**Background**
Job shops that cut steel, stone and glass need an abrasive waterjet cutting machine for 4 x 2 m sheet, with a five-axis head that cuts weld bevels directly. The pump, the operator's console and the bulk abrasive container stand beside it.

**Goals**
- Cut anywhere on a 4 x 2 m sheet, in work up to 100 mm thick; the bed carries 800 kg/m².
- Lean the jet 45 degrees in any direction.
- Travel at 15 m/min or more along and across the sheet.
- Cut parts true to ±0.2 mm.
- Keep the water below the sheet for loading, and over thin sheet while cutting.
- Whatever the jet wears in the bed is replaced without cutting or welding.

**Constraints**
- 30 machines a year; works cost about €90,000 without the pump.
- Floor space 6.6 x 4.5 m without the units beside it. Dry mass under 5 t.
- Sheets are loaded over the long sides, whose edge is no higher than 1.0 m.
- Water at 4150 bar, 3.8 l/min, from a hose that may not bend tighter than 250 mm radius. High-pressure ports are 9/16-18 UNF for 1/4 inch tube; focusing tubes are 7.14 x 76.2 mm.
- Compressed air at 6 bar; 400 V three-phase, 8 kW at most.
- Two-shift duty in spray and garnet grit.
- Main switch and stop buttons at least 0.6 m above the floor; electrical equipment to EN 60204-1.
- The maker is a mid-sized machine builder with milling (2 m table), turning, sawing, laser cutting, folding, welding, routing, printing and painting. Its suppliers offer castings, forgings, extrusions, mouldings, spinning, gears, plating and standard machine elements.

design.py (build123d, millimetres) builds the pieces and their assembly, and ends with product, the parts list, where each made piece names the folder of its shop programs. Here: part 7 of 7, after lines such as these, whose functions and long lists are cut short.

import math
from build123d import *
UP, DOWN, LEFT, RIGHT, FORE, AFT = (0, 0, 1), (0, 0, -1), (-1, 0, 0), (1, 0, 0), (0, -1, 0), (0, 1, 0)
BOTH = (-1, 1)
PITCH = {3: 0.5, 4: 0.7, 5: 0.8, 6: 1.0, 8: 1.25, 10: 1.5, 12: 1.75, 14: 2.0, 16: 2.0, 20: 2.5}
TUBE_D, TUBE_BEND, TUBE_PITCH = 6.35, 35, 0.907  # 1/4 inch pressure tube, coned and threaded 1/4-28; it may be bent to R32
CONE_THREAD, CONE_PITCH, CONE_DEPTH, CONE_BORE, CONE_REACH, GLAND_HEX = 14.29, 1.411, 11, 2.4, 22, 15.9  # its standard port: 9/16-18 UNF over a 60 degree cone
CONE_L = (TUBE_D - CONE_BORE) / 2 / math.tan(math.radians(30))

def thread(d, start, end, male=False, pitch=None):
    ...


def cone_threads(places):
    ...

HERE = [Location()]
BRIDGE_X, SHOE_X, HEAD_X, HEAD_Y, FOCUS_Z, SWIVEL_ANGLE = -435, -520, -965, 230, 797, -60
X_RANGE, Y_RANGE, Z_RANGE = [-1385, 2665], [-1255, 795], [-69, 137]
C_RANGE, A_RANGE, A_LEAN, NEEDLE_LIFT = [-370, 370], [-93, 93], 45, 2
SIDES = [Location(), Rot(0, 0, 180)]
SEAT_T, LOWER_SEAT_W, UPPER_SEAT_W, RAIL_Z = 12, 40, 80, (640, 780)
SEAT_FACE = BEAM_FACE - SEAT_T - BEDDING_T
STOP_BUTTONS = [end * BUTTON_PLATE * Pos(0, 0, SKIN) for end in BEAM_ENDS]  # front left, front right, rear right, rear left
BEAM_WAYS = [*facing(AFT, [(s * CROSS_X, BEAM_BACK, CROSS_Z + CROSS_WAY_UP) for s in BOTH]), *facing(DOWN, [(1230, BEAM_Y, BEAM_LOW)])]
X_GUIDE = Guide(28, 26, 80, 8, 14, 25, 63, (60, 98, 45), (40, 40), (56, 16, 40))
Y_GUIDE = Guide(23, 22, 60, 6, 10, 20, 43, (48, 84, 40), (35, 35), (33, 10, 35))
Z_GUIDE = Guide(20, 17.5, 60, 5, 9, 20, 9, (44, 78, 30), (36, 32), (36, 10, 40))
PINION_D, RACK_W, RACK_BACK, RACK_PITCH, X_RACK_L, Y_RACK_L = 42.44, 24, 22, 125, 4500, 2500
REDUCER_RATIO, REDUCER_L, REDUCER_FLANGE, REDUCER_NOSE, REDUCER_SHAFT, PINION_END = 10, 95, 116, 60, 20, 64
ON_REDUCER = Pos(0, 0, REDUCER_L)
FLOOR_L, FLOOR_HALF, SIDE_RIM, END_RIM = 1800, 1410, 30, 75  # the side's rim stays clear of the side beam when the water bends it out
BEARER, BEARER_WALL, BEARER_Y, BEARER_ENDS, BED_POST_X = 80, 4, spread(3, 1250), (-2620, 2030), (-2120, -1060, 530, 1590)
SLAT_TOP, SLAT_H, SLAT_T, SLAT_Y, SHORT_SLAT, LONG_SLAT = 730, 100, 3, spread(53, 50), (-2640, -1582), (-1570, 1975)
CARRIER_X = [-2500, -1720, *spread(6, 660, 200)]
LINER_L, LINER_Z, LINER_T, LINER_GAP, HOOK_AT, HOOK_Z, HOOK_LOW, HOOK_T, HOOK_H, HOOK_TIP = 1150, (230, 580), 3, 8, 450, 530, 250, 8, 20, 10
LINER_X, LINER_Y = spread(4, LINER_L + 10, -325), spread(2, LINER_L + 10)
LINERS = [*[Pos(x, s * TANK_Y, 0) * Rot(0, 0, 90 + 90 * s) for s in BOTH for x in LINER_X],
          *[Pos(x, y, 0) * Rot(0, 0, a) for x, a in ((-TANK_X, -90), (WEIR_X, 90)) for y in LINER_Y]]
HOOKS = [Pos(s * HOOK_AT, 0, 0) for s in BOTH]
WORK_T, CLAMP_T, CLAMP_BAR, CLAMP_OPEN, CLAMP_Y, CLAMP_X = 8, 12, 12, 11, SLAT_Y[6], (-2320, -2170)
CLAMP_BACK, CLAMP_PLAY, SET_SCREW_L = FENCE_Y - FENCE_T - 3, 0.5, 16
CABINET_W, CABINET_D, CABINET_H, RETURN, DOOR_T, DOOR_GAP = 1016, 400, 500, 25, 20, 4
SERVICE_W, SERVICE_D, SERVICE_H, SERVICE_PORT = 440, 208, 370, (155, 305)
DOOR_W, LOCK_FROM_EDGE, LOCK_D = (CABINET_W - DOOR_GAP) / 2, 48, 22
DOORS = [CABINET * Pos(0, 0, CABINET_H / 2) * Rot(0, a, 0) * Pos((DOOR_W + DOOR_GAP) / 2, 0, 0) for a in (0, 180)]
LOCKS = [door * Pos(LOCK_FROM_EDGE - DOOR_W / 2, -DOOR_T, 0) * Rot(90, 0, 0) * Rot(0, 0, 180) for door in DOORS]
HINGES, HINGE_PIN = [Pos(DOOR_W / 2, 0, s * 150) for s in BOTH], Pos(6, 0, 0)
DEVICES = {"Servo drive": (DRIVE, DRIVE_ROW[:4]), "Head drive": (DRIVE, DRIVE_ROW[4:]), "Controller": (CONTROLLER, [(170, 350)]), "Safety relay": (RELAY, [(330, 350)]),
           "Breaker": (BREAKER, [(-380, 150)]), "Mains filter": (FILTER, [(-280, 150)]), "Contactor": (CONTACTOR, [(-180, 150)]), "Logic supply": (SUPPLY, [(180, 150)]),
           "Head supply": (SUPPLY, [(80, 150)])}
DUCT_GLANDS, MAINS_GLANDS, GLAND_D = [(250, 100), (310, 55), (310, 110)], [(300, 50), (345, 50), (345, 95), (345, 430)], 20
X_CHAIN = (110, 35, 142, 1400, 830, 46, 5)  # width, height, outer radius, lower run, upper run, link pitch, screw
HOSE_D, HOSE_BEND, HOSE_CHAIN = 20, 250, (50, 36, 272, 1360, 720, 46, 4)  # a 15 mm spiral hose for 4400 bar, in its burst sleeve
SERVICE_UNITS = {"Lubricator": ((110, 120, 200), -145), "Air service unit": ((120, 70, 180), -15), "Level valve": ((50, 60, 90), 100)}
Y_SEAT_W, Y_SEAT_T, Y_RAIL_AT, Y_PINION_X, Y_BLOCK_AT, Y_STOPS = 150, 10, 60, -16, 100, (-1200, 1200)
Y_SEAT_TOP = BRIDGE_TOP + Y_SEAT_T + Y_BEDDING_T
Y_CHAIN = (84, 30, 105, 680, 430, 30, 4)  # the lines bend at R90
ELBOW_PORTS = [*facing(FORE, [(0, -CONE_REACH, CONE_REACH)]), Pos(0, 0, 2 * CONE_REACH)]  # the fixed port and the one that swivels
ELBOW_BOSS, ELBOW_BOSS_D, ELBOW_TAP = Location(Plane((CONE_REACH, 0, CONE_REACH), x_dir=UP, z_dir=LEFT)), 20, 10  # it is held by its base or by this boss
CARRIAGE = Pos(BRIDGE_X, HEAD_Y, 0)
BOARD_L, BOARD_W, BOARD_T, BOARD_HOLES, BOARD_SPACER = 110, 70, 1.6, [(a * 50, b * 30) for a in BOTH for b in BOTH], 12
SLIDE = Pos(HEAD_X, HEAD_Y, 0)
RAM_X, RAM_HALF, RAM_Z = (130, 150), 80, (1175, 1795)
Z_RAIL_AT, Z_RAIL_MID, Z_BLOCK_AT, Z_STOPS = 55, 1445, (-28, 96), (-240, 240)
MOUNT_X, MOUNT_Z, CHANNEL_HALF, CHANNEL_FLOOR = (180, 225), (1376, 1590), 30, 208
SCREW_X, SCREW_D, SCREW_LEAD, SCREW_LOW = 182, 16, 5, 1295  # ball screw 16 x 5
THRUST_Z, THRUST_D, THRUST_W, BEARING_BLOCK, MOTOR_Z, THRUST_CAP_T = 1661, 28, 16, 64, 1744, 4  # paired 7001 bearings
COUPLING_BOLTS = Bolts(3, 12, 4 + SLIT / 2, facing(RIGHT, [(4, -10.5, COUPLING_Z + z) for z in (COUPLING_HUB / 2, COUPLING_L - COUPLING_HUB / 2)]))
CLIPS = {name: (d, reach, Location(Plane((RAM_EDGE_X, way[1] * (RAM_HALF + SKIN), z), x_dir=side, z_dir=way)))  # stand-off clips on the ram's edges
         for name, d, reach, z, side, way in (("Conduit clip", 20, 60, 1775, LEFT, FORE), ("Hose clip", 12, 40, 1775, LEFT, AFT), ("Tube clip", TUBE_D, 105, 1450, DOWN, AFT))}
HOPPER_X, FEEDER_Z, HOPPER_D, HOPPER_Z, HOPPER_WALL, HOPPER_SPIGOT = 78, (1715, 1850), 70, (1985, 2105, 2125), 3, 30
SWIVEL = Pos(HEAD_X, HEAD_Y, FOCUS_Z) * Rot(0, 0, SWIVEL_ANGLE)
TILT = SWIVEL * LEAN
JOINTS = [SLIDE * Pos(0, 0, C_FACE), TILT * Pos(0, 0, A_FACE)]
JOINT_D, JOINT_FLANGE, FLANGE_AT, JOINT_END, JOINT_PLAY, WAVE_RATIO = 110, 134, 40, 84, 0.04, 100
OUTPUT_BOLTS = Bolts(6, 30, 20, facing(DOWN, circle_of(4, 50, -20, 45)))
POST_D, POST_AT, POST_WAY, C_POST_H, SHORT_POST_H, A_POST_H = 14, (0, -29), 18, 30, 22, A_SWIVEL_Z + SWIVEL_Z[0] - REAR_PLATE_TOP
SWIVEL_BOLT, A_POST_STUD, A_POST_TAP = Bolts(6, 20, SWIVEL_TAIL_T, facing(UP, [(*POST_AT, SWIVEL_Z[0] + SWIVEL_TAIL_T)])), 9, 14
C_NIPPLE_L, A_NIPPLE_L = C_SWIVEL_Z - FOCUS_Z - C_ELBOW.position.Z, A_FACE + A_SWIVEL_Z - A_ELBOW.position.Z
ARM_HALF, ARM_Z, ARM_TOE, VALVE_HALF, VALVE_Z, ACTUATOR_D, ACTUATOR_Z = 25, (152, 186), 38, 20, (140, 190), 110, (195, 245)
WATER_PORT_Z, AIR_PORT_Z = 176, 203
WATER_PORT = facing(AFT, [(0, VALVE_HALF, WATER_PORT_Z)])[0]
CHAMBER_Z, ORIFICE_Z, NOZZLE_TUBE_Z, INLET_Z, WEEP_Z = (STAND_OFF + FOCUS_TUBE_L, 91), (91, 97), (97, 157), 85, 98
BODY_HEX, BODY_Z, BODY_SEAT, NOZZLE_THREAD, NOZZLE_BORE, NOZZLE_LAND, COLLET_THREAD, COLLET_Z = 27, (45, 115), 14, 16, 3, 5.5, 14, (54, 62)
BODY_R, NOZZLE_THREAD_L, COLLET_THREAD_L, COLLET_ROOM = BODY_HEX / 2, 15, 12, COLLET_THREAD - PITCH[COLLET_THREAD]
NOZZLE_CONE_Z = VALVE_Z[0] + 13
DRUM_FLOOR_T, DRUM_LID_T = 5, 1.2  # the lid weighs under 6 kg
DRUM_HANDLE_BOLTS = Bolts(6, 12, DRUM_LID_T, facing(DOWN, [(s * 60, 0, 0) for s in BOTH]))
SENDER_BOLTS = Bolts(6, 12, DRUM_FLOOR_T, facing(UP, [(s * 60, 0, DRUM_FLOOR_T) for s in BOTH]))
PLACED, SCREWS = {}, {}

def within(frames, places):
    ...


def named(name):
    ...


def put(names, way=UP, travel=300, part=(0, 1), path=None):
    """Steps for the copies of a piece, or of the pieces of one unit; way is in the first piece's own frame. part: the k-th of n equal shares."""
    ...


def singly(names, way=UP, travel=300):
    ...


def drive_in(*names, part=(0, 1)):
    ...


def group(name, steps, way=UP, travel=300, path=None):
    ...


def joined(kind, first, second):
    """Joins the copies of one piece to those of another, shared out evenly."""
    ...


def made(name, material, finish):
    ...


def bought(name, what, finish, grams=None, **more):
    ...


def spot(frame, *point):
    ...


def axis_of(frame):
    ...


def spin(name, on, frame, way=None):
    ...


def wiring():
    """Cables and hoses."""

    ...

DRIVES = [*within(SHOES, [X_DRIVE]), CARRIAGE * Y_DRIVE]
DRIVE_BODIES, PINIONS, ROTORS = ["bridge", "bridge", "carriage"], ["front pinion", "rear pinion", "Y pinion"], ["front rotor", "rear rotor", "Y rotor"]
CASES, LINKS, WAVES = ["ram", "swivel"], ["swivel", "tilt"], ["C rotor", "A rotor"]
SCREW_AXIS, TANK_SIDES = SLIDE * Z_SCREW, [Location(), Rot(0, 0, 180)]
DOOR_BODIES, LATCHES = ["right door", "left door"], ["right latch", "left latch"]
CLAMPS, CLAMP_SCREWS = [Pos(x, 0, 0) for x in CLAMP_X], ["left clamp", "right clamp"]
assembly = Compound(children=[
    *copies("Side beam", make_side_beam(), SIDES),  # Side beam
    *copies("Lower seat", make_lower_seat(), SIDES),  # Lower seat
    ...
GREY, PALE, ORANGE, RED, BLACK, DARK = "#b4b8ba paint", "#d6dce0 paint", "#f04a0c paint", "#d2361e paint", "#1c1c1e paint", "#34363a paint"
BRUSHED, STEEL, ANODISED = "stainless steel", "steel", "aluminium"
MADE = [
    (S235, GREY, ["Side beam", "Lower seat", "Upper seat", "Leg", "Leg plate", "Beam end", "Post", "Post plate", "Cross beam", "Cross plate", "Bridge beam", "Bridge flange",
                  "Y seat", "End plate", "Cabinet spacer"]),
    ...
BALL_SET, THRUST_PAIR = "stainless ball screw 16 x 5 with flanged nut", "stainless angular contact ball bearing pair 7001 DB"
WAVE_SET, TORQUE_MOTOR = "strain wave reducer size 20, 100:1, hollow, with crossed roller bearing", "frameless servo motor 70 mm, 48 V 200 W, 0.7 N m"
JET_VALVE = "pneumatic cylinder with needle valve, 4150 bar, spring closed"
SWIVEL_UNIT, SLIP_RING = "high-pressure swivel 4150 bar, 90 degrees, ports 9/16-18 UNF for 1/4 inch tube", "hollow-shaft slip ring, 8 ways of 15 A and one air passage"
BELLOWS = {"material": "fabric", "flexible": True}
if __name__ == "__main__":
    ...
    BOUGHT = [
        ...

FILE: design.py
        bought("Pressure gland", "gland and collar 9/16-18 UNF for 1/4 inch tube", BRUSHED, 20,
               threads=[thread(CONE_THREAD, (0, 0, 0), (0, 0, 1.5 - CONE_DEPTH), True, CONE_PITCH), thread(TUBE_D, (0, 0, -3), (0, 0, -CONE_DEPTH), pitch=TUBE_PITCH)]),
        *[bought(name, f"coned and threaded nipple 1/4 inch, 4150 bar, {length + 2 * (CONE_DEPTH + CONE_L):.0f} long", BRUSHED,
                 threads=[thread(TUBE_D, (0, 0, a), (0, 0, b), True, TUBE_PITCH) for a, b in ((0, -CONE_DEPTH), (length, length + CONE_DEPTH))])
          for name, length in (("C nipple", C_NIPPLE_L), ("A nipple", A_NIPPLE_L))],
        bought("Tube clamp", "tube clamp for 1/4 inch tube", "black plastic", material="PP", threads=[thread(6, (0, 0, 0), (0, 0, 10))]),
        bought("Slip ring", SLIP_RING, ANODISED, 260), bought("Slip ring rotor", SLIP_RING, BRUSHED, 120),
        bought("Grease distributor", "progressive grease distributor", "zinc steel", 300),
        bought("Lubricator", "central lubricator 24 V 20 W, three outlets", "grey plastic", 2500),
        bought("Air service unit", "air filter and regulator, 6 bar, with monitored safety exhaust valve 24 V 5 W", "grey plastic", 1900),
        bought("Pressure elbow", "high-pressure swivel elbow 4150 bar, ports 9/16-18 UNF", BRUSHED, 300,
               threads=[*[thread(6, place.position, (place * Pos(0, 0, ELBOW_TAP)).position) for place in (*HERE, ELBOW_BOSS)], *cone_threads(ELBOW_PORTS)]),
        bought("Valve island", "pneumatic valve island 24 V 4 W", "#3a3c40 plastic", 700), bought("Head socket", "industrial connector, 24 poles, keyed", "#c8505a plastic", 200),
        bought("Board spacer", "hexagon spacer M3 x 12", "brass", threads=[thread(3, (0, 0, 0), (0, 0, -6), True), thread(3, (0, 0, BOARD_SPACER), (0, 0, BOARD_SPACER - 7))]),
        bought("A post", f"round spacer M6 x {A_POST_H}, male and female", BRUSHED,
               threads=[thread(6, (0, 0, 0), (0, 0, -A_POST_STUD), True), thread(6, (0, 0, A_POST_H), (0, 0, A_POST_H - A_POST_TAP))]),
        bought("Ball screw", BALL_SET, BRUSHED, 600, threads=[thread(12, (0, 0, THRUST_Z + THRUST_W), (0, 0, THRUST_Z + THRUST_W + 8), True, 1)]),
        bought("Ball nut", BALL_SET, BRUSHED, 190),
        bought("Thrust outer ring", THRUST_PAIR, BRUSHED, 28), bought("Thrust inner ring", THRUST_PAIR, BRUSHED, 16),
        bought("Lock nut", "bearing lock nut M12x1", STEEL, threads=[thread(12, (0, 0, 0), (0, 0, 8), pitch=1)]),
        bought("Coupling", "clamping jaw coupling 30 x 35, bores 10 and 14", ANODISED, 55, threads=COUPLING_BOLTS.threads(8)),
        bought("Abrasive feeder", "abrasive metering unit 24 V 10 W, 100 to 700 g/min", BLACK, 1500,
               threads=[thread(6, (HOPPER_X - 30, 0, FEEDER_Z[1] - 10), (HOPPER_X - HOPPER_SPIGOT / 2, 0, FEEDER_Z[1] - 10))]),
        bought("Hopper set screw", "ISO4026 M6x16", BRUSHED), bought("Curtain nut", "ISO4032 M4", BRUSHED),
        bought("Circular spline", WAVE_SET, STEEL, 620), bought("Flexspline", WAVE_SET, STEEL, 480, threads=OUTPUT_BOLTS.threads()), bought("Wave generator", WAVE_SET, STEEL, 110),
        bought("Lip seal", "rotary shaft seal 65 x 90 x 8", "black rubber", material="rubber NBR"),
        bought("Joint bearing outer", "BEARING 6805", STEEL), bought("Joint bearing inner", "BEARING 6805", STEEL),
        bought("Stator", TORQUE_MOTOR, "copper", 300), bought("Rotor", TORQUE_MOTOR, STEEL, 110),
        bought("Encoder ring", "magnetic encoder ring 40 x 25", "blackened steel", 20), bought("Output ring", "magnetic encoder ring 40 x 20", "blackened steel", 20),
        bought("Encoder reader", "absolute encoder read head 5 V for two rings, with battery-backed turn counter", "green plastic", 10),
        bought("Jet valve", JET_VALVE, BRUSHED, 500, threads=[thread(NOZZLE_THREAD, (0, 0, VALVE_Z[0]), (0, 0, NOZZLE_CONE_Z)), *cone_threads([WATER_PORT])]),
        bought("Valve actuator", JET_VALVE, RED, 800), bought("Valve needle", JET_VALVE, BRUSHED, 160),
        bought("Nozzle tube", "nozzle tube M16 with cone and sealing land, 4150 bar", BRUSHED, 90,
               threads=[thread(NOZZLE_THREAD, (0, 0, a), (0, 0, b), True) for a, b in ((NOZZLE_TUBE_Z[0] + 6, BODY_Z[1] + 6), (VALVE_Z[0] - 6, NOZZLE_CONE_Z - 2))]),
        bought("Mixing chamber", "carbide mixing chamber insert 14 x 12", "grey paint"), bought("Collet", "slit spring collet for a 7.14 mm focusing tube", "brass", flexible=True),
        bought("Collet nut", "collet nut M14", BRUSHED, threads=[thread(COLLET_THREAD, (0, 0, BODY_Z[0] - 2), (0, 0, BODY_Z[0] + COLLET_THREAD_L - 1), True)]),
        bought("Orifice", "diamond orifice 0.35 mm in its mount", BRUSHED, 5), bought("Focusing tube", "carbide focusing tube 7.14 x 1.02 x 76.2", "grey paint"),
        bought("Abrasive inlet", "push-in fitting M6 for a 6 mm hose", BRUSHED, threads=[thread(6, (0, 0, 0), (0, 0, -6), True)]),
        bought("Drum seal", "rim seal profile", "black rubber", material="rubber EPDM"),
        bought("Drum handle", "bow handle 120", "dark grey plastic", 90, material="PA6", threads=DRUM_HANDLE_BOLTS.at(Pos(0, 0, -DRUM_LID_T)).threads()),
        bought("Abrasive sender", "self-regulating pneumatic abrasive conveyor pot", ANODISED, 1200, threads=SENDER_BOLTS.threads(8)),
        *[bought(name, f"energy chain {chain[0]} x {chain[1]}", "#303236 plastic", material="PA6", flexible=True)
          for name, chain in (("X chain", X_CHAIN), ("Y chain", Y_CHAIN), ("Hose chain", HOSE_CHAIN))],
        bought("X chain nut", "ISO4032 M5", BRUSHED), bought("Y chain nut", "ISO4032 M4", BRUSHED), bought("Hose chain nut", "ISO4032 M4", BRUSHED),
        bought("Mains plug", "CEE plug 400 V 16 A, five poles", "red plastic", 250),
        *[bought(name, f"pleated bellows of coated fabric with hook-and-loop end frames, {name[0]} {name.split()[-1]}", finish, **BELLOWS)
          for name, finish in (("X bellows left", "#121214 fabric"), ("X bellows right", "#121214 fabric"), ("Y bellows front", "#2c3034 fabric"),
                               ("Y bellows rear", "#2c3034 fabric"), ("Z bellows upper", "#121214 fabric"), ("Z bellows lower", "#121214 fabric"))],
    ]
    pieces = {name: piece for entry in [*[made(n, material, finish) for material, finish, names in MADE for n in names], *BOUGHT, SCREWS] for name, piece in entry.items()}

    bodies = {"frame": []}
    for copy, _, body in (row for rows in PLACED.values() for row in rows):
        if body != "frame":
            bodies.setdefault(body, []).append(copy)

    # Arc welds
    WELDS = [("Lower seat", "Side beam"), ("Upper seat", "Side beam"), ("Leg", "Side beam"), ("Leg plate", "Leg"), ("Beam end", "Leg"), ("Post", "Side beam"), ("Post plate", "Post"),
             ("Cross plate", "Cross beam"), ("Tank rib", "Tank side"), ("Drain port", "Tank side"), ("Tank side", "Weir"), ("Chamber roof", "Weir"), ("Tank side", "Chamber roof"),
             ("Stop lug", "Weir"), ("Overflow end", "Tank side"),
             ("Tank end", "Tank side"), ("Bed post", "Bearer"), ("Bed foot", "Bed post"), ("Cabinet left side", "Cabinet shell"), ("Cabinet right side", "Cabinet shell"), ("Mounting plate", "Cabinet shell"),
             ("Duct", "Cabinet left side"), ("Duct face", "Duct"), ("Cabinet upright", "Cabinet shell"), ("Roof nipple", "Chamber roof"), ("Drum floor", "Drum shell"),
             ("Drum disc", "Drum collar"), ("Service side", "Service shell"), ("Service port side", "Service shell"), ("Tray hanger", "X tray"), ("Bridge flange", "Bridge beam"),
             ("Y seat", "Bridge beam"),
             ("Bridge cover side", "Bridge cover"), ("Y tray end", "Y tray"), ("Hood face", "Hood"), ("Z apron", "Apron back"), ("Hose hanger", "Hose tray"),
             ("Hatch frame", "Chamber roof"), ("Fence strut", "End fence"), ("Drum socket", "Drum shell")]
    WALLS = [*["Tank side-1"] * len(LINER_X), *["Tank side-2"] * len(LINER_X), *["Tank end-1"] * len(LINER_Y), *["Weir-1"] * len(LINER_Y)]
    floor_under = lambda x: f"Tank floor-{round(x / FLOOR_L) + 2}"
    joins = [
        *[join for pair in WELDS for join in joined("weld", *pair)],
        *[[socket, wall, "weld"] for socket, wall in zip(named("End socket"), named("Tank end") + named("Overflow end") + named("Chamber roof"))],
        *[[floor_under(place.position.X), copy, "weld"] for name in ("Skid", "Bed pad", "Tank rib") for copy, place, _ in PLACED[name]],
        *[[side, floor, "weld"] for side in named("Tank side") for floor in named("Tank floor")],
        *[[cleat, named("Bearer")[2 * (k // len(CARRIER_X))], "weld"] for k, cleat in enumerate(named("Carrier cleat"))],
        *[[hook, WALLS[k // len(HOOKS)], "weld"] for k, hook in enumerate(named("Liner hook"))], *joined("rests", "Liner", "Liner hook"),
        *[[carrier, bearer, "rests"] for carrier in named("Slat carrier") for bearer in named("Bearer")[::2]], ["Bearer shield-1", "Bearer-2", "rests"],
        *[["Side fence-1", f"Slat carrier-{k}", "rests"] for k in (1, 7)], *[["End fence-1", f"Long slat-{k}", "rests"] for k in (5, 49)],
        *joined("rests", "Work clamp", "Side fence"),
        ["Tank floor-1", "Tank floor-2", "weld"], ["Tank floor-2", "Tank floor-3", "weld"], ["Tank end-1", "Tank floor-1", "weld"], ["Overflow end-1", "Tank floor-3", "weld"],
        ["Chamber roof-1", "Overflow end-1", "weld"], ["Weir-1", "Tank floor-3", "weld"],
        ["Cabinet upright-1", "Cabinet left side-1", "weld"], ["Cabinet upright-3", "Cabinet right side-1", "weld"],
        *[[stud, other, "weld"] for stud, other in zip(named("Earth stud"), ["Mounting plate-1", "Post-1", "Tank rib-3", *named("Cabinet door")])],
        *[[copy, f"Slat carrier-{k}", "rests"] for name, ks in (("Short slat", (1, 2)), ("Long slat", (3, 8))) for copy in named(name) for k in ks],
        *[[f"{prop}-1", f"{slat} slat-{k}", "rests"] for prop, slat, last in (("Workpiece", "Short", 16), ("Blank", "Short", 25), ("Offcut", "Long", 33)) for k in (7, last)],
        *joined("rests", "Drum collar", "Drum seal"), *joined("glue", "Drum seal", "Drum shell"), *joined("glue", "Weir strip", "Weir"),
        *joined("glue", "Door seal", "Cabinet door"), *joined("glue", "Glide plate", "Cabinet shell"),
        *[join for name in ("Lower", "Upper", "Y") for join in joined("glue", f"{name} bedding", f"{name} seat")],
        *joined("snap", "Chain grommet", "Cabinet left side"), *joined("snap", "Service grommet", "Service port side"), *joined("snap", "Port grommet", "A cap"),
        *joined("snap", "Signal grommet", "Board box"), *joined("snap", "Load grommet", "Board box"), *joined("snap", "Air grommet", "C cap"), *joined("snap", "Post grommet", "A cap"),
        *[[grommet, f"Side beam-{k // len(BEAM_WAYS) + 1}", "snap"] for k, grommet in enumerate(named("Beam grommet"))],
        ["Front grommet-1", "Carriage cheek-1", "snap"], ["Rear grommet-1", "Rear cheek-1", "snap"],
        *[[dowel, holders[k // 4], "press"] for name, holders in (("Cheek dowel", ("Carriage base-1", "Z mount-1")), ("Head dowel", ("Swivel hub-1", "Tilt plate-1")))
          for k, dowel in enumerate(named(name))],
        *joined("press", "Valve dowel", "Tilt arm"), *joined("press", "Stop pin", "Tilt plate"), *joined("press", "Cap seal", "A cap"), *joined("press", "Cap insert", "A cap"),
        *joined("press", "Door clinch nut", "Cabinet door"), *joined("press", "Service clinch nut", "Service shell"),
        *[[nut, "Cabinet left side-1" if k < 4 else "Cabinet right side-1", "press"] for k, nut in enumerate(named("Side clinch nut"))],
        *joined("press", "Pinion", "Reducer output"), *joined("clamp", "Reducer input", "Servo rotor"), *joined("press", "Shoe dowel", "Bridge shoe"),
        *joined("clamp", "Coupling", "Ball screw"), *joined("clamp", "Coupling", "Z servo rotor"), *joined("clamp", "Collet", "Focusing tube"),
        *joined("glue", "Bore sleeve", "Flexspline"), *joined("glue", "Output ring", "Bore sleeve"), ["Slip ring rotor-1", "Bore sleeve-1", "glue"],
        *joined("press", "Joint bearing inner", "Rotor shaft"), *joined("press", "Wave generator", "Rotor shaft"), *joined("press", "Lip seal", "Joint housing"),
        *[[f"Joint bearing outer-{2 * k + n}", f"{holder}-{k + 1}", kind] for k in (0, 1) for n, holder, kind in ((1, "Joint housing", "press"), (2, "Rear plate", "glue"))],
        *joined("glue", "Stator", "Joint housing"), *joined("glue", "Rotor", "Rotor shaft"), *joined("glue", "Encoder ring", "Rotor shaft"),
        *joined("glue", "Hopper tube", "Hopper base"),
        *[[f"X bellows {end}-{k}", other, "glue"] for end, k, beam_end in (("left", 1, 1), ("right", 1, 2), ("left", 2, 4), ("right", 2, 3)) for other in (f"Beam end-{beam_end}",
            f"Bridge shoe-{k}")],
        *[[f"Y bellows {end}-1", other, "glue"] for k, end, cheek_side in ((1, "front", "Carriage"), (2, "rear", "Rear")) for other in (f"Bridge flange-{k}", f"{cheek_side} cheek-1")],
        *[[f"Z bellows {end}-1", other, "glue"] for end, plate in (("upper", "Bellows plate-1"), ("lower", "Apron back-1")) for other in (plate, "Z mount-1")],
    ]

    def side_frame(k):
        half = (k, 2)
        steps = [*put("Side beam", part=half), *put("Lower seat", FORE, 50, half), *put("Upper seat", FORE, 50, half), *put("Leg", DOWN, 50, half), *put("Leg plate", AFT, 300, half),
                 *put("Beam end", LEFT, 150, half, [(0, -200, 0)]), *put("Post", DOWN, 50, half), *put("Post plate", DOWN, 50, half),
                 *(put("Earth stud", UP, 30, (1, 5)) if k == 0 else []), *put("Leg foot", DOWN, 100, half), *put("Post foot", DOWN, 100, half),
                 *[step for n in range(3 * k, 3 + 2 * k) for step in put("Beam grommet", UP, 20, (n, 5))]]
        return group(f"side frame {k + 1}", steps, (0, 2 * k - 1, 0), 500)

    def bearer_unit(k):
        """The outer bearers carry the cleats."""
        third = (k, 3)
        steps = [*put("Bearer", part=third), *put("Bed post", DOWN, 50, third), *put("Bed foot", DOWN, 50, third), *(put("Carrier cleat", part=(k // 2, 2)) if k != 1 else [])]
        return group(f"bearer {k + 1}", steps, UP, 900)

    def hang_liner(k):
        """Those on the weir go down between the stop lugs."""
        aside = [(-120 * BOTH[k % 2], 0, 0)] * (WALLS[k] == "Weir-1")
        return put("Liner", part=(k, len(LINERS)), path=[(0, 0, HOOK_TIP + 2), (0, 15, 0), *aside, (0, 0, 700)])

    def pour(*names):
        return [{"put": named(name), "in_place": "poured"} for name in names]

    def onto_rail(name, k, guide, at):
        """A guide block slides on over the nearer end of its rail."""
        end = BOTH[k % 2] * (guide.length + guide.block_l + 10) / 2
        return put(name, part=(k, len(PLACED[name])), path=[(end - at, 0, 0), (0, 0, 150)])

    def chain_end(axis, k):
        """The nuts go in through the chain's open end."""
        nuts = named(f"{axis} chain nut")[2 * k:2 * k + 2]
        return [*drive_in(f"{axis} chain screw", part=(k, 2)), {"put": nuts, "path": [(0, 0, -8 * BOTH[k]), (0, -40, 0) if axis == "Y" else (40, 0, 0) if axis == "X" else (20, 0, 0)]}]

    def joint(k):
        half, quarter = (k, 2), lambda n: (2 * k + n, 4)
        bearing = ["Joint bearing outer", "Joint bearing inner"]
        return [*put("Joint housing", part=half), *put(bearing, UP, 60, quarter(0)), *put("Stator", UP, 60, half), *put("Rotor shaft", UP, 90, half), *put("Rotor", UP, 60, half),
                *put(bearing, UP, 40, quarter(1)), *put("Rear plate", UP, 40, half), *drive_in("Rear plate screw", part=half), *put("Lead grommet", UP, 30, half),
                *put("Encoder ring", UP, 30, half), *put("Encoder reader", UP, 30, half),
                *drive_in("Reader screw", part=half), *put("Wave generator", DOWN, 60, half), *put(["Circular spline", "Flexspline"], DOWN, 60, half),
                *drive_in("Spline screw", part=half), *put("Lip seal", DOWN, 30, half), *put("Bore sleeve", DOWN, 150, half), *put("Output ring", UP, 30, half)]

    def glands(*ks):
        return [step for k in ks for step in put("Pressure gland", UP, 15, (k, len(PLACED["Pressure gland"])))]

    def stop_button(k):
        quarter = (k, 4)
        steps = [*put("Button plate", part=quarter), *put("Stop button", UP, 40, quarter), *put("Panel nut", DOWN, 30, (k + 4, 10)), *put("Button block", DOWN, 30, quarter)]
        return group(f"stop button {k + 1}", steps, axis_of(STOP_BUTTONS[k]), 80)

    def gear_motor(k):
        third = (k, 3)
        unit = [*put(["Reducer", "Reducer output", "Reducer input"], part=third), *put("Pinion", DOWN, 50, third)]
        return [*group(f"reducer {k + 1}", unit, axis_of(DRIVES[k]), 150), *drive_in("Reducer screw", part=third), *put(["Servo", "Servo rotor"], UP, 60, third),
                *drive_in("Servo screw", part=third), *put("Input screw", UP, 60, third)]

    def bridge_cover(k):
        steps = [*put("Bridge cover", part=(k, 2)), *put("Bridge cover side", RIGHT, 30, (2 * k, 4)), *put("Bridge cover side", LEFT, 30, (2 * k + 1, 4)),
                 *put("Cover plug", UP, 40, (k, 2)), *put("Panel nut", DOWN, 30, (k + 2, 10))]
        return group(f"bridge cover {k + 1}", steps, (0, 2 * k - 1, 0), 400)

    def service_box():
        nuts = named("Service clinch nut")
        steps = [*put("Service shell"), {"put": nuts, "path": [(0, 10, 0), (SERVICE_W + 20, 0, 0)]}, *put("Service side", LEFT, 30), *put("Service port side", RIGHT, 30),
                 *put("Service grommet", UP, 20), *[step for name in SERVICE_UNITS for step in put(name, FORE)], *drive_in("Service unit screw")]
        return group("service box", steps, FORE, 400)

    def through_door(names, *moves):
        return {"put": names, "path": [*moves, (0, -CABINET_D - 50, 0)]}

    def cabinet():
        nuts, cable_glands, gland_nuts, left = named("Side clinch nut"), named("Cable gland"), named("Gland nut"), len(DUCT_GLANDS)
        steps = [*put("Cabinet shell"), *put("Mounting plate", FORE, 450),
                 *group("left side", [*put("Cabinet left side"), {"put": nuts[:4], "from": RIGHT, "travel": 10}], LEFT, 30),
                 *group("right side", [*put("Cabinet right side"), {"put": nuts[4:], "from": LEFT, "travel": 10}], RIGHT, 30),
                 *put("Cabinet upright", FORE, 30), *put("Duct", LEFT), *put("Duct face", FORE), *put("Earth stud", UP, 400, (0, 5)),
                 *put("Cabinet foot", DOWN, 40), through_door(named("Cabinet foot nut"), (0, 0, 60)), *put("Chain grommet", UP, 20),
                 *[{"put": [gland], "path": [(-12, 0, 0), (0, 200, 0)]} for gland in cable_glands[:left]], {"put": cable_glands[left:], "from": RIGHT, "travel": 20},
                 through_door(gland_nuts[:left], (80, 0, 0)), through_door(gland_nuts[left:], (-62, 0, 0)), *put("Filter fan", UP, 60), *put("Outlet filter", UP, 60),
                 *drive_in("Vent screw"), *put("Duct plug", UP, 30), *put("Panel nut", part=(8, 10), path=[(0, 0, -14), (0, 300, 0)])]
        return group("cabinet", steps, FORE, 600)

    def door(k):
        half = (k, 2)
        steps = [*put("Cabinet door", part=half), *put("Earth stud", UP, 30, (k + 3, 5)), *put("Door clinch nut", UP, 10, half), *put("Door seal", AFT, 40, half),
                 *put(["Lock", "Lock spindle"], UP, 40, half), *put("Panel nut", DOWN, 30, (k, 10)), *put("Lock cam", DOWN, 20, half), *drive_in("Cam screw", part=half)]
        return group(f"door {k + 1}", steps, path=[(-20 * BOTH[k], 0, 0), (0, -200, 0)])

    def limit_switch(k):
        return [*put("Limit switch", UP, 100, (k, 3)), *put("Switch nut", UP, 40, (k, 3))]

    # Every screw on the bridge, carriage, ram and head, and on the rails and racks, goes in with thread-locker
    order = [
        *put("Skid"), *singly("Tank floor"), *put("Bed pad"), *put("Weir", UP, 900), *put("Tank end", UP, 900),
        *put("Overflow end", UP, 900), *put("Chamber roof"), *put("Roof nipple"), *put("Hatch frame"), *put("Tank side", FORE), *put("Tank rib", FORE), *put("Earth stud", UP, 30, (2, 5)),
        *put("Drain port"), *put("End socket", UP, 50), *put("Stop lug"), *put("Liner hook", AFT, 30),
        *[step for k in range(len(BEARER_Y)) for step in bearer_unit(k)], *drive_in("Bed screw"), *[step for k in range(len(LINERS)) for step in hang_liner(k)],
        *put("Bearer shield"), *put("Slat carrier"), *put("Short slat"), *put("Long slat"), *put("Side fence"), *group("end fence", [*put("End fence"), *put("Fence strut", RIGHT, 30)]),
        *put("Stop bar"), *put("Stop bar screw", UP, 90), *put("Hatch gasket"), *group("hatch", [*put("Hatch"), *put("Relief valve", UP, 30), *put("Panel nut", DOWN, 30, (9, 10))]),
        *drive_in("Hatch screw"), *put("Float switch", UP, 120), *put("Overflow", UP, 50), *put("Vent valve", UP, 50),
        *put("Weir strip"), *put("Drain gasket"), *put("Drain cap"), *side_frame(0), *side_frame(1),
        *[step for k in (0, 1) for step in group(f"cross beam {k + 1}", [*put("Cross beam", part=(k, 2)), *put("Cross plate", FORE, 50, (2 * k, 4)),
            *put("Cross plate", FORE, 50, (2 * k + 1, 4))], UP, 400)],
        *put("Cross shim"), *[step for k in range(4) for step in drive_in("Cross beam screw", part=(k, 4))], *pour("Lower bedding", "Upper bedding"),
        *put("X rail", UP, 150), *drive_in("X rail screw"), *put("X rack", UP, 150), *drive_in("X rack screw"), *put("Rack dog", UP, 50, (0, 2)), *drive_in("X dog screw"),
        *[step for k in range(8) for step in onto_rail("X block", k, X_GUIDE, (SIDES[k // 4] * PLACED["X block"][k][1]).position.X)],
        *put("X buffer", UP, 150), *drive_in("X buffer screw"), *put("Lip", FORE), *drive_in("Lip screw"),
        *service_box(), *put("Service box screw", path=[(0, 0, 40), (0, -SERVICE_D, 0)]), *put("Service lid", FORE), *drive_in("Service lid screw"), *cabinet(), *put("Cabinet spacer", AFT, 20),
        *[through_door([screw], (0, 0, -120), (0, -60, 0), (-100 * s, 0, 0)) for screw, s in zip(named("Cabinet screw"), BOTH)], *put("Glide plate", FORE, 400),
        *[step for name in DEVICES for step in put(name, FORE, 450)], *drive_in("Device screw"),
        *door(0), *door(1), *put(["Door hinge", "Hinge leaf"], RIGHT, 50), *drive_in("Hinge door screw", "Hinge side screw"),
        *group("X tray", [*put("X tray"), *put("Tray hanger", DOWN, 20)], FORE, 500), *group("hose tray", [*put("Hose tray"), *put("Hose hanger", DOWN, 20)], AFT, 500),
        *singly("Hanger screw", UP, 40), *[step for k in range(4) for step in stop_button(k)], *drive_in("Button plate screw"), *put("Main switch", UP, 100), *drive_in("Main switch screw"),
        *put("End cover"), *put("Chamber cover"), *drive_in("Cover screw"), *put("Right cap"), *put("Left cap"), *drive_in("Cap screw"),
        *[step for k in (0, 1) for step in group(f"shoe {k + 1}", [*put("Bridge shoe", part=(k, 2)), *put("Rack brush", UP, 30, (k, 3))], (0, 2 * k - 1, 0))],
        *drive_in("X block screw"), *limit_switch(0), *put("Shoe dowel", UP, 60), *gear_motor(0), *gear_motor(1),
        *put("End plate", FORE, 400, (0, 2)), *put("End plate", AFT, 400, (1, 2)), *drive_in("Shoe screw"),
        *group("bridge", [*put("Bridge beam"), *put("Y seat"), *put("Bridge flange", FORE), *pour("Y bedding"), *put("Y rail"), *drive_in("Y rail screw"),
                          *put("Y rack"), *drive_in("Y rack screw"), *put("Rack dog", UP, 50, (1, 2)), *drive_in("Y dog screw"),
                          *[step for k in range(4) for step in onto_rail("Y block", k, Y_GUIDE, PLACED["Y block"][k][1].position.Y)], *put("Y buffer"),
                          *drive_in("Y buffer screw")], UP, 500),
        *drive_in("Flange screw"), *put("Tray arm", AFT, 100), *drive_in("Tray arm screw"),
        *group("Y tray", [*put("Y tray"), *put("Y tray end"), *put("Pressure elbow", UP, 200, (0, 2)), *put("Tube clamp"), *drive_in("Elbow screw"), *glands(2, 3),
                          *put("Y chain"), *chain_end("Y", 0)], RIGHT, 300),
        *drive_in("Y tray screw"), *put("X chain", UP, 0, path=[(0, 0, 70), (0, -300, 0)]), *chain_end("X", 0), *put("X chain driver", FORE), *drive_in("X driver screw"),
        *chain_end("X", 1), *put("Hose chain", UP, 0, path=[(0, 0, 55), (0, 300, 0)]), *chain_end("Hose", 0), *put("Hose driver", AFT), *drive_in("Hose driver screw"),
        *chain_end("Hose", 1), *put("Pressure union", DOWN, 50), *drive_in("Union screw"), *glands(0, 1),
        *group("base", [*put("Carriage base"), *put("Rack brush", UP, 30, (2, 3)), *put("Cheek dowel", UP, 30, (0, 2))]), *drive_in("Y block screw"), *limit_switch(1), *gear_motor(2),
        *put("Board box"), *drive_in("Box screw"), *put("Signal grommet", UP, 20), *put("Load grommet", UP, 20), *put("Board spacer", UP, 100), *put("Valve board"),
        *put("Board screw", UP, 90), *put("Box lid"), *drive_in("Box lid screw"),
        *put("Carriage cheek", FORE, 100), *put("Rear cheek", path=[(0, 15, 0), (0, 0, 800)]), *drive_in("Cheek screw"), *put("Front grommet", UP, 20), *put("Rear grommet", UP, 20),
        *put("Y chain driver", AFT, 60), *drive_in("Y driver screw"), *chain_end("Y", 1), *put("Mast"),
        *put("Mast screw", UP, 70), *put("Pressure elbow", LEFT, 60, (1, 2)), *put("Mast elbow screw", UP, 70), *glands(4, 5),
        *group("ram", [
            *put("Ram"), *put("Z rail"), *drive_in("Z rail screw"), *[step for k in range(4) for step in put("Z block", (2 * (k % 2) - 1, 0, 0), 450, (k, 4))], *put("Z buffer"),
            *drive_in("Z buffer screw"),
            *group("screw", [*put(["Ball screw", "Ball nut"]), *put("Nut bracket", DOWN, 250), *drive_in("Ball nut screw"), *put("Bearing cap", UP, 100),
                             *put(["Thrust outer ring", "Thrust inner ring"], UP, 100), *put("Bearing block", UP, 100),
                             *drive_in("Bearing cap screw"), *put("Lock nut", UP, 100), *put("Coupling", UP, 100), *put(["Z servo", "Z servo rotor"], UP, 60),
                             *drive_in("Z servo screw"), *put("Coupling screw", UP, 50)], RIGHT, 200),
            *drive_in("Bearing block screw"), *put("Head plate", LEFT), *drive_in("Head plate screw"),
            *put("Z mount", RIGHT), *drive_in("Z block screw", "Nut bracket screw"), *limit_switch(2), *put("Ram cover", LEFT), *drive_in("Ram cover screw"),
            *put("Bellows plate", RIGHT), *drive_in("Bellows plate screw"),
            *put("Ram dog", AFT, 60), *drive_in("Ram dog screw"), *[step for name in CLIPS for step in put(name, UP, 30)],
            *group("apron", [*put("Z apron"), *put("Apron back")], RIGHT, 300), *drive_in("Apron screw"), *put("Z bellows upper", RIGHT), *put("Z bellows lower", RIGHT, 40),
            *put("Abrasive feeder", LEFT), *drive_in("Feeder screw"),
            *put("Hopper base"), *put("Hopper set screw", UP, 30), *put("Hopper tube"), *group("hopper lid", [*put("Hopper lid"), *put("Hopper O-ring", DOWN, 20)]),
            *drive_in("Hopper lid screw"),
            *group("C joint", joint(0), path=[(0, 0, 45), (-250, 0, 0)]), *put("Housing screw", UP, 100, (0, 2)), *put("Short post", UP, 30, (0, 2)),
            *put(["Slip ring", "Slip ring rotor"], UP, 30), *drive_in("Slip ring screw"), *put("C cap", path=[(0, 0, 130), (-250, 0, 0)]), *drive_in("C cap screw"),
            *put("Neck seal", UP, 30), *put("Air grommet", UP, 20), *put("Swivel bracket", LEFT), *drive_in("Bracket screw"), *put("Guard lid", UP, 150), *drive_in("Guard lid screw"),
            *put("Swivel hub", DOWN), *drive_in("Output screw", part=(0, 2)),
            *group("C elbow", [*put("Head elbow", part=(0, 2)), *put("C nipple", UP, 30), *put("Pressure gland", UP, 350, (8, 15)), *glands(9), *put("C post", UP, 50)], DOWN, 400),
            *drive_in("C post screw"), *put("Pressure gland", DOWN, 30, (7, 15)), *put(["Pressure swivel", "Swivel spindle"], UP, 50, (0, 2)), *drive_in("Swivel screw", part=(0, 2)), *glands(6),
            *group("wrist", [*group("A joint", joint(1), axis_of(TILT), 150), *put("Tilt plate", DOWN, 100), *drive_in("Housing screw", part=(1, 2)), *put("Stop pin", UP, 30),
                             *put("A cap", UP, 100), *drive_in("A cap screw"), *put("Port grommet", UP, 20), *put("Post grommet", UP, 20), *put("Cap seal", UP, 20),
                             *put("Cap insert", UP, 20), *put("A post", UP, 60), *put("Tilt arm", DOWN, 100), *drive_in("Output screw", part=(1, 2)),
                             *group("A elbow", [*put("Head elbow", part=(1, 2)), *put("A nipple", UP, 30), *put("Pressure gland", UP, 200, (12, 15)), *glands(13),
                                                *put("Short post", UP, 50, (1, 2))], tuple(-v for v in axis_of(TILT)), 250),
                             *drive_in("Arm post screw"), *put("Pressure gland", DOWN, 30, (11, 15)), *put(["Pressure swivel", "Swivel spindle"], UP, 50, (1, 2)),
                             *drive_in("Swivel screw", part=(1, 2)), *glands(10), *put("Swivel cover", UP, 80), *drive_in("Swivel cover screw"),
                             *put("Swivel cheek", FORE, 50, (0, 2)), *put("Swivel cheek", AFT, 50, (1, 2)), *put("Head dowel", UP, 30, (1, 2)),
                             *drive_in("Tilt plate screw")], DOWN, 300),
            *put("Head dowel", UP, 30, (0, 2)), *drive_in("Hub screw"), *put("Valve dowel", UP, 20), *put(["Jet valve", "Valve actuator", "Valve needle"], LEFT, 150),
            *drive_in("Valve screw"), *glands(14), *put("Nozzle tube", DOWN, 50),
            *group("cutting head", [*put("Mixing body"), *put("Mixing chamber", UP, 50), *put("Orifice", UP, 50), *put("Abrasive inlet", UP, 20), *put("Focusing tube", DOWN, 60),
                                    *put("Collet", DOWN, 70), *put("Collet nut", DOWN, 70)], DOWN, 50),
            *put("Guard curtain", DOWN, 400), *drive_in("Curtain screw"),
            *put("Curtain nut", DOWN, 15)], LEFT, 600),
        *put("Cheek dowel", UP, 30, (1, 2)), *drive_in("Z mount screw"), *put("Valve island", FORE), *drive_in("Island screw"),
        *put("Head socket", FORE), *drive_in("Socket screw"), *put("Grease distributor", FORE), *drive_in("Distributor screw"), *put("Y bellows front"), *put("Y bellows rear"),
        *group("hood", [*put("Hood"), *put("Hood face", FORE, 30, (0, 2)), *put("Hood face", AFT, 30, (1, 2))], UP, 1400), *drive_in("Hood screw"),
        *put("X bellows left", FORE, 100, (0, 2)), *put("X bellows left", AFT, 100, (1, 2)), *put("X bellows right", FORE, 100, (0, 2)), *put("X bellows right", AFT, 100, (1, 2)),
        *bridge_cover(0), *bridge_cover(1), *drive_in("Bridge cover screw"),
        *group("drum", [*put("Drum shell"), *put("Drum floor", DOWN, 200), *put("Drum socket", UP, 30), *put("Drum fitting", UP, 30), *put("Drum valve", UP, 30),
                        *put("Abrasive sender", DOWN, 200), *drive_in("Sender screw"), *put("Drum seal"),
                        *group("drum lid", [*put("Drum collar"), *put("Drum disc", UP, 50), *put("Drum handle"), *drive_in("Handle screw")], UP, 100)], RIGHT, 300),
        *put("Mains plug"), *put("Workpiece"), *put("Blank"), *put("Offcut"),
        *[{"put": [clamp], "turn": {"at": spot(place, 0, CLAMP_BACK - CLAMP_BAR / 2, SLAT_TOP), "axis": UP, "angle": 90}, "from": UP, "travel": 200} for clamp, place, _ in PLACED["Work clamp"]],
        *put("Clamp screw", UP, 30),
    ]

    # Supply rails
    #   400 V 16 A: mains plug, main switch, breaker, filter, contactor, the four drives of X front, X rear, Y and Z, and the 48 V supply
    #   48 V 10 A: head supply to the drives of C and A
    #   24 V 10 A: logic supply, ahead of the contactor, to the controller, safety relay, drive logic, Z brake, cabinet fan and switches
    #   Safe 24 V 2 A: through two contacts of the safety relay in a row, to the valve board's outputs and to the air's exhaust valve
    #   Earth: to a stud on the mounting plate, and on to the doors, frame and tank; the servo cables' earth cores bond the bridge, carriage and ram
    # Servo drives: one hybrid cable each, 4 x 0.75 mm2 with brake and encoder pairs, to X front, X rear, Y and Z; 3 A rated, 9 A peak
    # Head drives: the head cable to the head socket, then the conduit to the stators and encoder readers of C and, through the slip ring, of A; 12 A peak
    # Each reader sees a ring on the rotor and one on the output, which gives the joint's angle at power-up; C's turns are counted on a battery
    # From drive to drive one cable carries the fieldbus, 24 V and safe torque off
    # Controller: inputs from the X switch and the float switch, which stops the jet; outputs to lubricator, level valve and vent valve; signal cable to the valve board;
    #   control cable to the console and the pump
    # Valve board: safe 24 V 1 A for the jet's pilot valve and the abrasive feeder; it passes on the Y and Z switches
    # Stop buttons: two channels through all four to the safety relay. It drops the contactor, the drives' torque and the Z brake; it takes the supply from the pilot valve
    #   and vents the air, each of which lets the jet valve spring shut; and its own cable stops the pump, which opens its bleed-down valve
    cables = wiring()
    PER_MM = 360 / (math.pi * PINION_D)
    product = {
        "name": "Abrasive waterjet gantry 2 x 4 m with five-axis head",
        "yearly": 30,
        "pieces": pieces,
        "bodies": bodies,
        "joins": joins,
        "joints": [
            {"name": "X", "type": "slide", "on": "frame", "moves": "bridge", "at": [SHOE_X, SEAT_FACE - X_GUIDE.h / 2, RAIL_Z[1]], "axis": RIGHT, "range": X_RANGE},
            {"name": "Y", "type": "slide", "on": "bridge", "moves": "carriage", "at": spot(CARRIAGE, -Y_RAIL_AT, 0, Y_SEAT_TOP + Y_GUIDE.h / 2), "axis": AFT, "range": Y_RANGE},
            {"name": "Z", "type": "slide", "on": "carriage", "moves": "ram", "at": spot(SLIDE, RAM_X[1] + Z_GUIDE.h / 2, Z_RAIL_AT, sum(MOUNT_Z) / 2), "axis": UP, "range": Z_RANGE},
            {"name": "C", "type": "hinge", "on": "ram", "moves": "swivel", "at": spot(JOINTS[0], 0, 0, 15), "axis": UP, "range": C_RANGE},
            {"name": "A", "type": "hinge", "on": "swivel", "moves": "tilt", "at": spot(JOINTS[1], 0, 0, 15), "axis": axis_of(TILT), "range": A_RANGE},
            {"name": "jet", "type": "slide", "on": "tilt", "moves": "needle", "at": spot(SWIVEL, 0, 0, 190), "axis": UP, "range": [0, NEEDLE_LIFT]},
            *[spin(name, on, frame, way) for names, shift in ((PINIONS, Location()), (ROTORS, ON_REDUCER))
              for name, on, frame, way in zip(names, DRIVE_BODIES, within(DRIVES, [shift]), (FORE, FORE, DOWN))],
            spin("Z screw", "ram", SCREW_AXIS * Pos(0, 0, THRUST_Z + THRUST_W / 2)),
            *[spin(name, on, frame * Pos(0, 0, 65)) for name, on, frame in zip(WAVES, CASES, JOINTS)],
            *[{**spin(name, "frame", DOORS[k] * Pos(DOOR_W / 2, 0, 0) * HINGE_PIN), "range": [0, 180], "after": {LATCHES[k]: 90}, "holds_by": "hand"}
              for k, name in enumerate(DOOR_BODIES)],
            *[{**spin(name, DOOR_BODIES[k], LOCKS[k] * Pos(0, 0, -10)), "range": [0, 90], "holds_by": [f"Lock spindle-{k + 1}", f"Lock-{k + 1}"]} for k, name in enumerate(LATCHES)],
            *[{"name": name, "type": "screw", "on": "frame", "moves": name, "at": [CLAMP_X[k], CLAMP_Y, SLAT_TOP + CLAMP_OPEN + CLAMP_BAR / 2], "axis": UP, "pitch": PITCH[6],
               "range": [0, 360 * SET_SCREW_L / PITCH[6]], "comes_out": True, "holds_by": [f"Clamp screw-{k + 1}", "Workpiece-1"]} for k, name in enumerate(CLAMP_SCREWS)],
        ],
        "couples": [
            *[{"follows": name, "drive": axis, "ratio": round(PER_MM, 4), "between": [f"Pinion-{k + 1}", rack], "unit": True}
              for k, (name, axis, rack) in enumerate(zip(PINIONS, "XXY", ("X rack-1", "X rack-2", "Y rack-1")))],
            *[{"follows": name, "drive": pinion, "ratio": REDUCER_RATIO, "between": [f"Reducer input-{k + 1}", f"Reducer output-{k + 1}"], "unit": True}
              for k, (name, pinion) in enumerate(zip(ROTORS, PINIONS))],
            {"follows": "Z screw", "drive": "Z", "ratio": 360 / SCREW_LEAD, "between": ["Ball screw-1", "Ball nut-1"], "unit": True},
            *[{"follows": name, "drive": axis, "ratio": -WAVE_RATIO, "between": [f"Wave generator-{k + 1}", f"Flexspline-{k + 1}"], "unit": True}
              for k, (name, axis) in enumerate(zip(WAVES, "CA"))],
        ],
        "stops": [
            {"joint": "X", "at": X_RANGE[0], "between": ["X block-1", "X buffer-1"]}, {"joint": "X", "at": X_RANGE[1], "between": ["X block-2", "X buffer-2"]},
            {"joint": "Y", "at": Y_RANGE[0], "between": ["Y block-1", "Y buffer-1"]}, {"joint": "Y", "at": Y_RANGE[1], "between": ["Y block-2", "Y buffer-2"]},
            {"joint": "Z", "at": Z_RANGE[0], "between": ["Z block-4", "Z buffer-2"]}, {"joint": "Z", "at": Z_RANGE[1], "between": ["Z block-3", "Z buffer-1"]},
            *[{"joint": "A", "at": at, "between": ["Tilt arm-1", pin]} for at, pin in zip(A_RANGE, named("Stop pin"))],
            *[{"joint": name, "at": 0, "between": [f"Door seal-{k + 1}", "Cabinet shell-1"]} for k, name in enumerate(DOOR_BODIES)],
            *[{"joint": name, "at": 180, "between": [f"Hinge leaf-{2 * k + 1}", f"Door hinge-{2 * k + 1}"]} for k, name in enumerate(DOOR_BODIES)],
            *[{"joint": name, "at": at, "between": [f"Lock cam-{k + 1}", f"Lock-{k + 1}"]} for k, name in enumerate(LATCHES) for at in (0, 90)],
        ],
        # Ratings: motor torque x ratio x 0.9 over the pinion's radius or the screw's lead; C and A are held to their reducer's rating
        "drives": [
            {"joint": "X", "by": ["Servo-1", "Servo rotor-1"], "rated": 2000, "peak": 6000, "speed": 333},
            {"joint": "Y", "by": ["Servo-3", "Servo rotor-3"], "rated": 1000, "peak": 3000, "speed": 333},
            {"joint": "Z", "by": ["Z servo-1", "Z servo rotor-1"], "rated": 1400, "peak": 4200, "speed": 83, "brake": True},
            {"joint": "C", "by": ["Stator-1", "Rotor-1"], "rated": 40, "peak": 82, "speed": 180},
            {"joint": "A", "by": ["Stator-2", "Rotor-2"], "rated": 40, "peak": 82, "speed": 180},
            {"joint": "jet", "by": ["Valve actuator-1", "Valve needle-1"], "rated": 3400, "peak": 3800, "speed": 40},
        ],
        "tools": [{"on": "Focusing tube-1", "at": spot(SWIVEL, 0, 0, 0), "payload_kg": 6}],  # the jet's reaction
        "slings": [*[[copy, "frame", "bridge"] for name in ("X bellows left", "X bellows right", "X chain", "Hose chain") for copy in named(name)],
                   *[[f"{name}-1", "bridge", "carriage"] for name in ("Y bellows front", "Y bellows rear", "Y chain")],
                   *[[f"Z bellows {end}-1", "carriage", "ram"] for end in ("upper", "lower")]],
        "cables": cables,
        "order": order,
        "beside": ["Drum shell-1", "Mains plug-1"],
        "show": [
            {"move": {"X": -1230, "Y": -820}, "seconds": 1.4},
            {"move": {"Z": -59, "A": 50, "jet": NEEDLE_LIFT}, "seconds": 0.7},
            {"move": {"X": -1320, "Y": -1050, "C": 180}, "seconds": 1.2},
            {"move": {"Z": 100, "A": -50, "C": 0, "jet": 0}, "seconds": 0.8},
            {"move": {"X": 1000, "Y": 500, "A": 0}, "seconds": 1.8},
            {"move": {"X": 0, "Y": 0, "Z": 0}, "seconds": 1.2},
        ],
        # Dowelled pieces are screwed together and aligned on the bench before they are coated; each seat is then drilled and reamed through the
        # reamed hole of the plate over it, and the pieces are numbered as a set
        "tolerances": {"together": [["Bridge shoe", "End plate"], *[[holder, cheek] for holder in ("Carriage base", "Z mount") for cheek in ("Carriage cheek", "Rear cheek")],
                                    ["Swivel hub", "Swivel cheek"], ["Tilt plate", "Swivel cheek"]]},
        "spec": {"grams": 4700000, "volts": 400, "watts": 8000,  # mass estimated, dry, without the pump
                 "flows": [{"of": "water", "bar": 4150, "in": spot(SWIVEL, 0, VALVE_HALF - CONE_DEPTH - 1, WATER_PORT_Z), "out": spot(SWIVEL, 0, 0, ORIFICE_Z[1] + 2),
                            "open": {"jet": NEEDLE_LIFT}, "shut": {"jet": 0}, "bore": 1}]},
    }
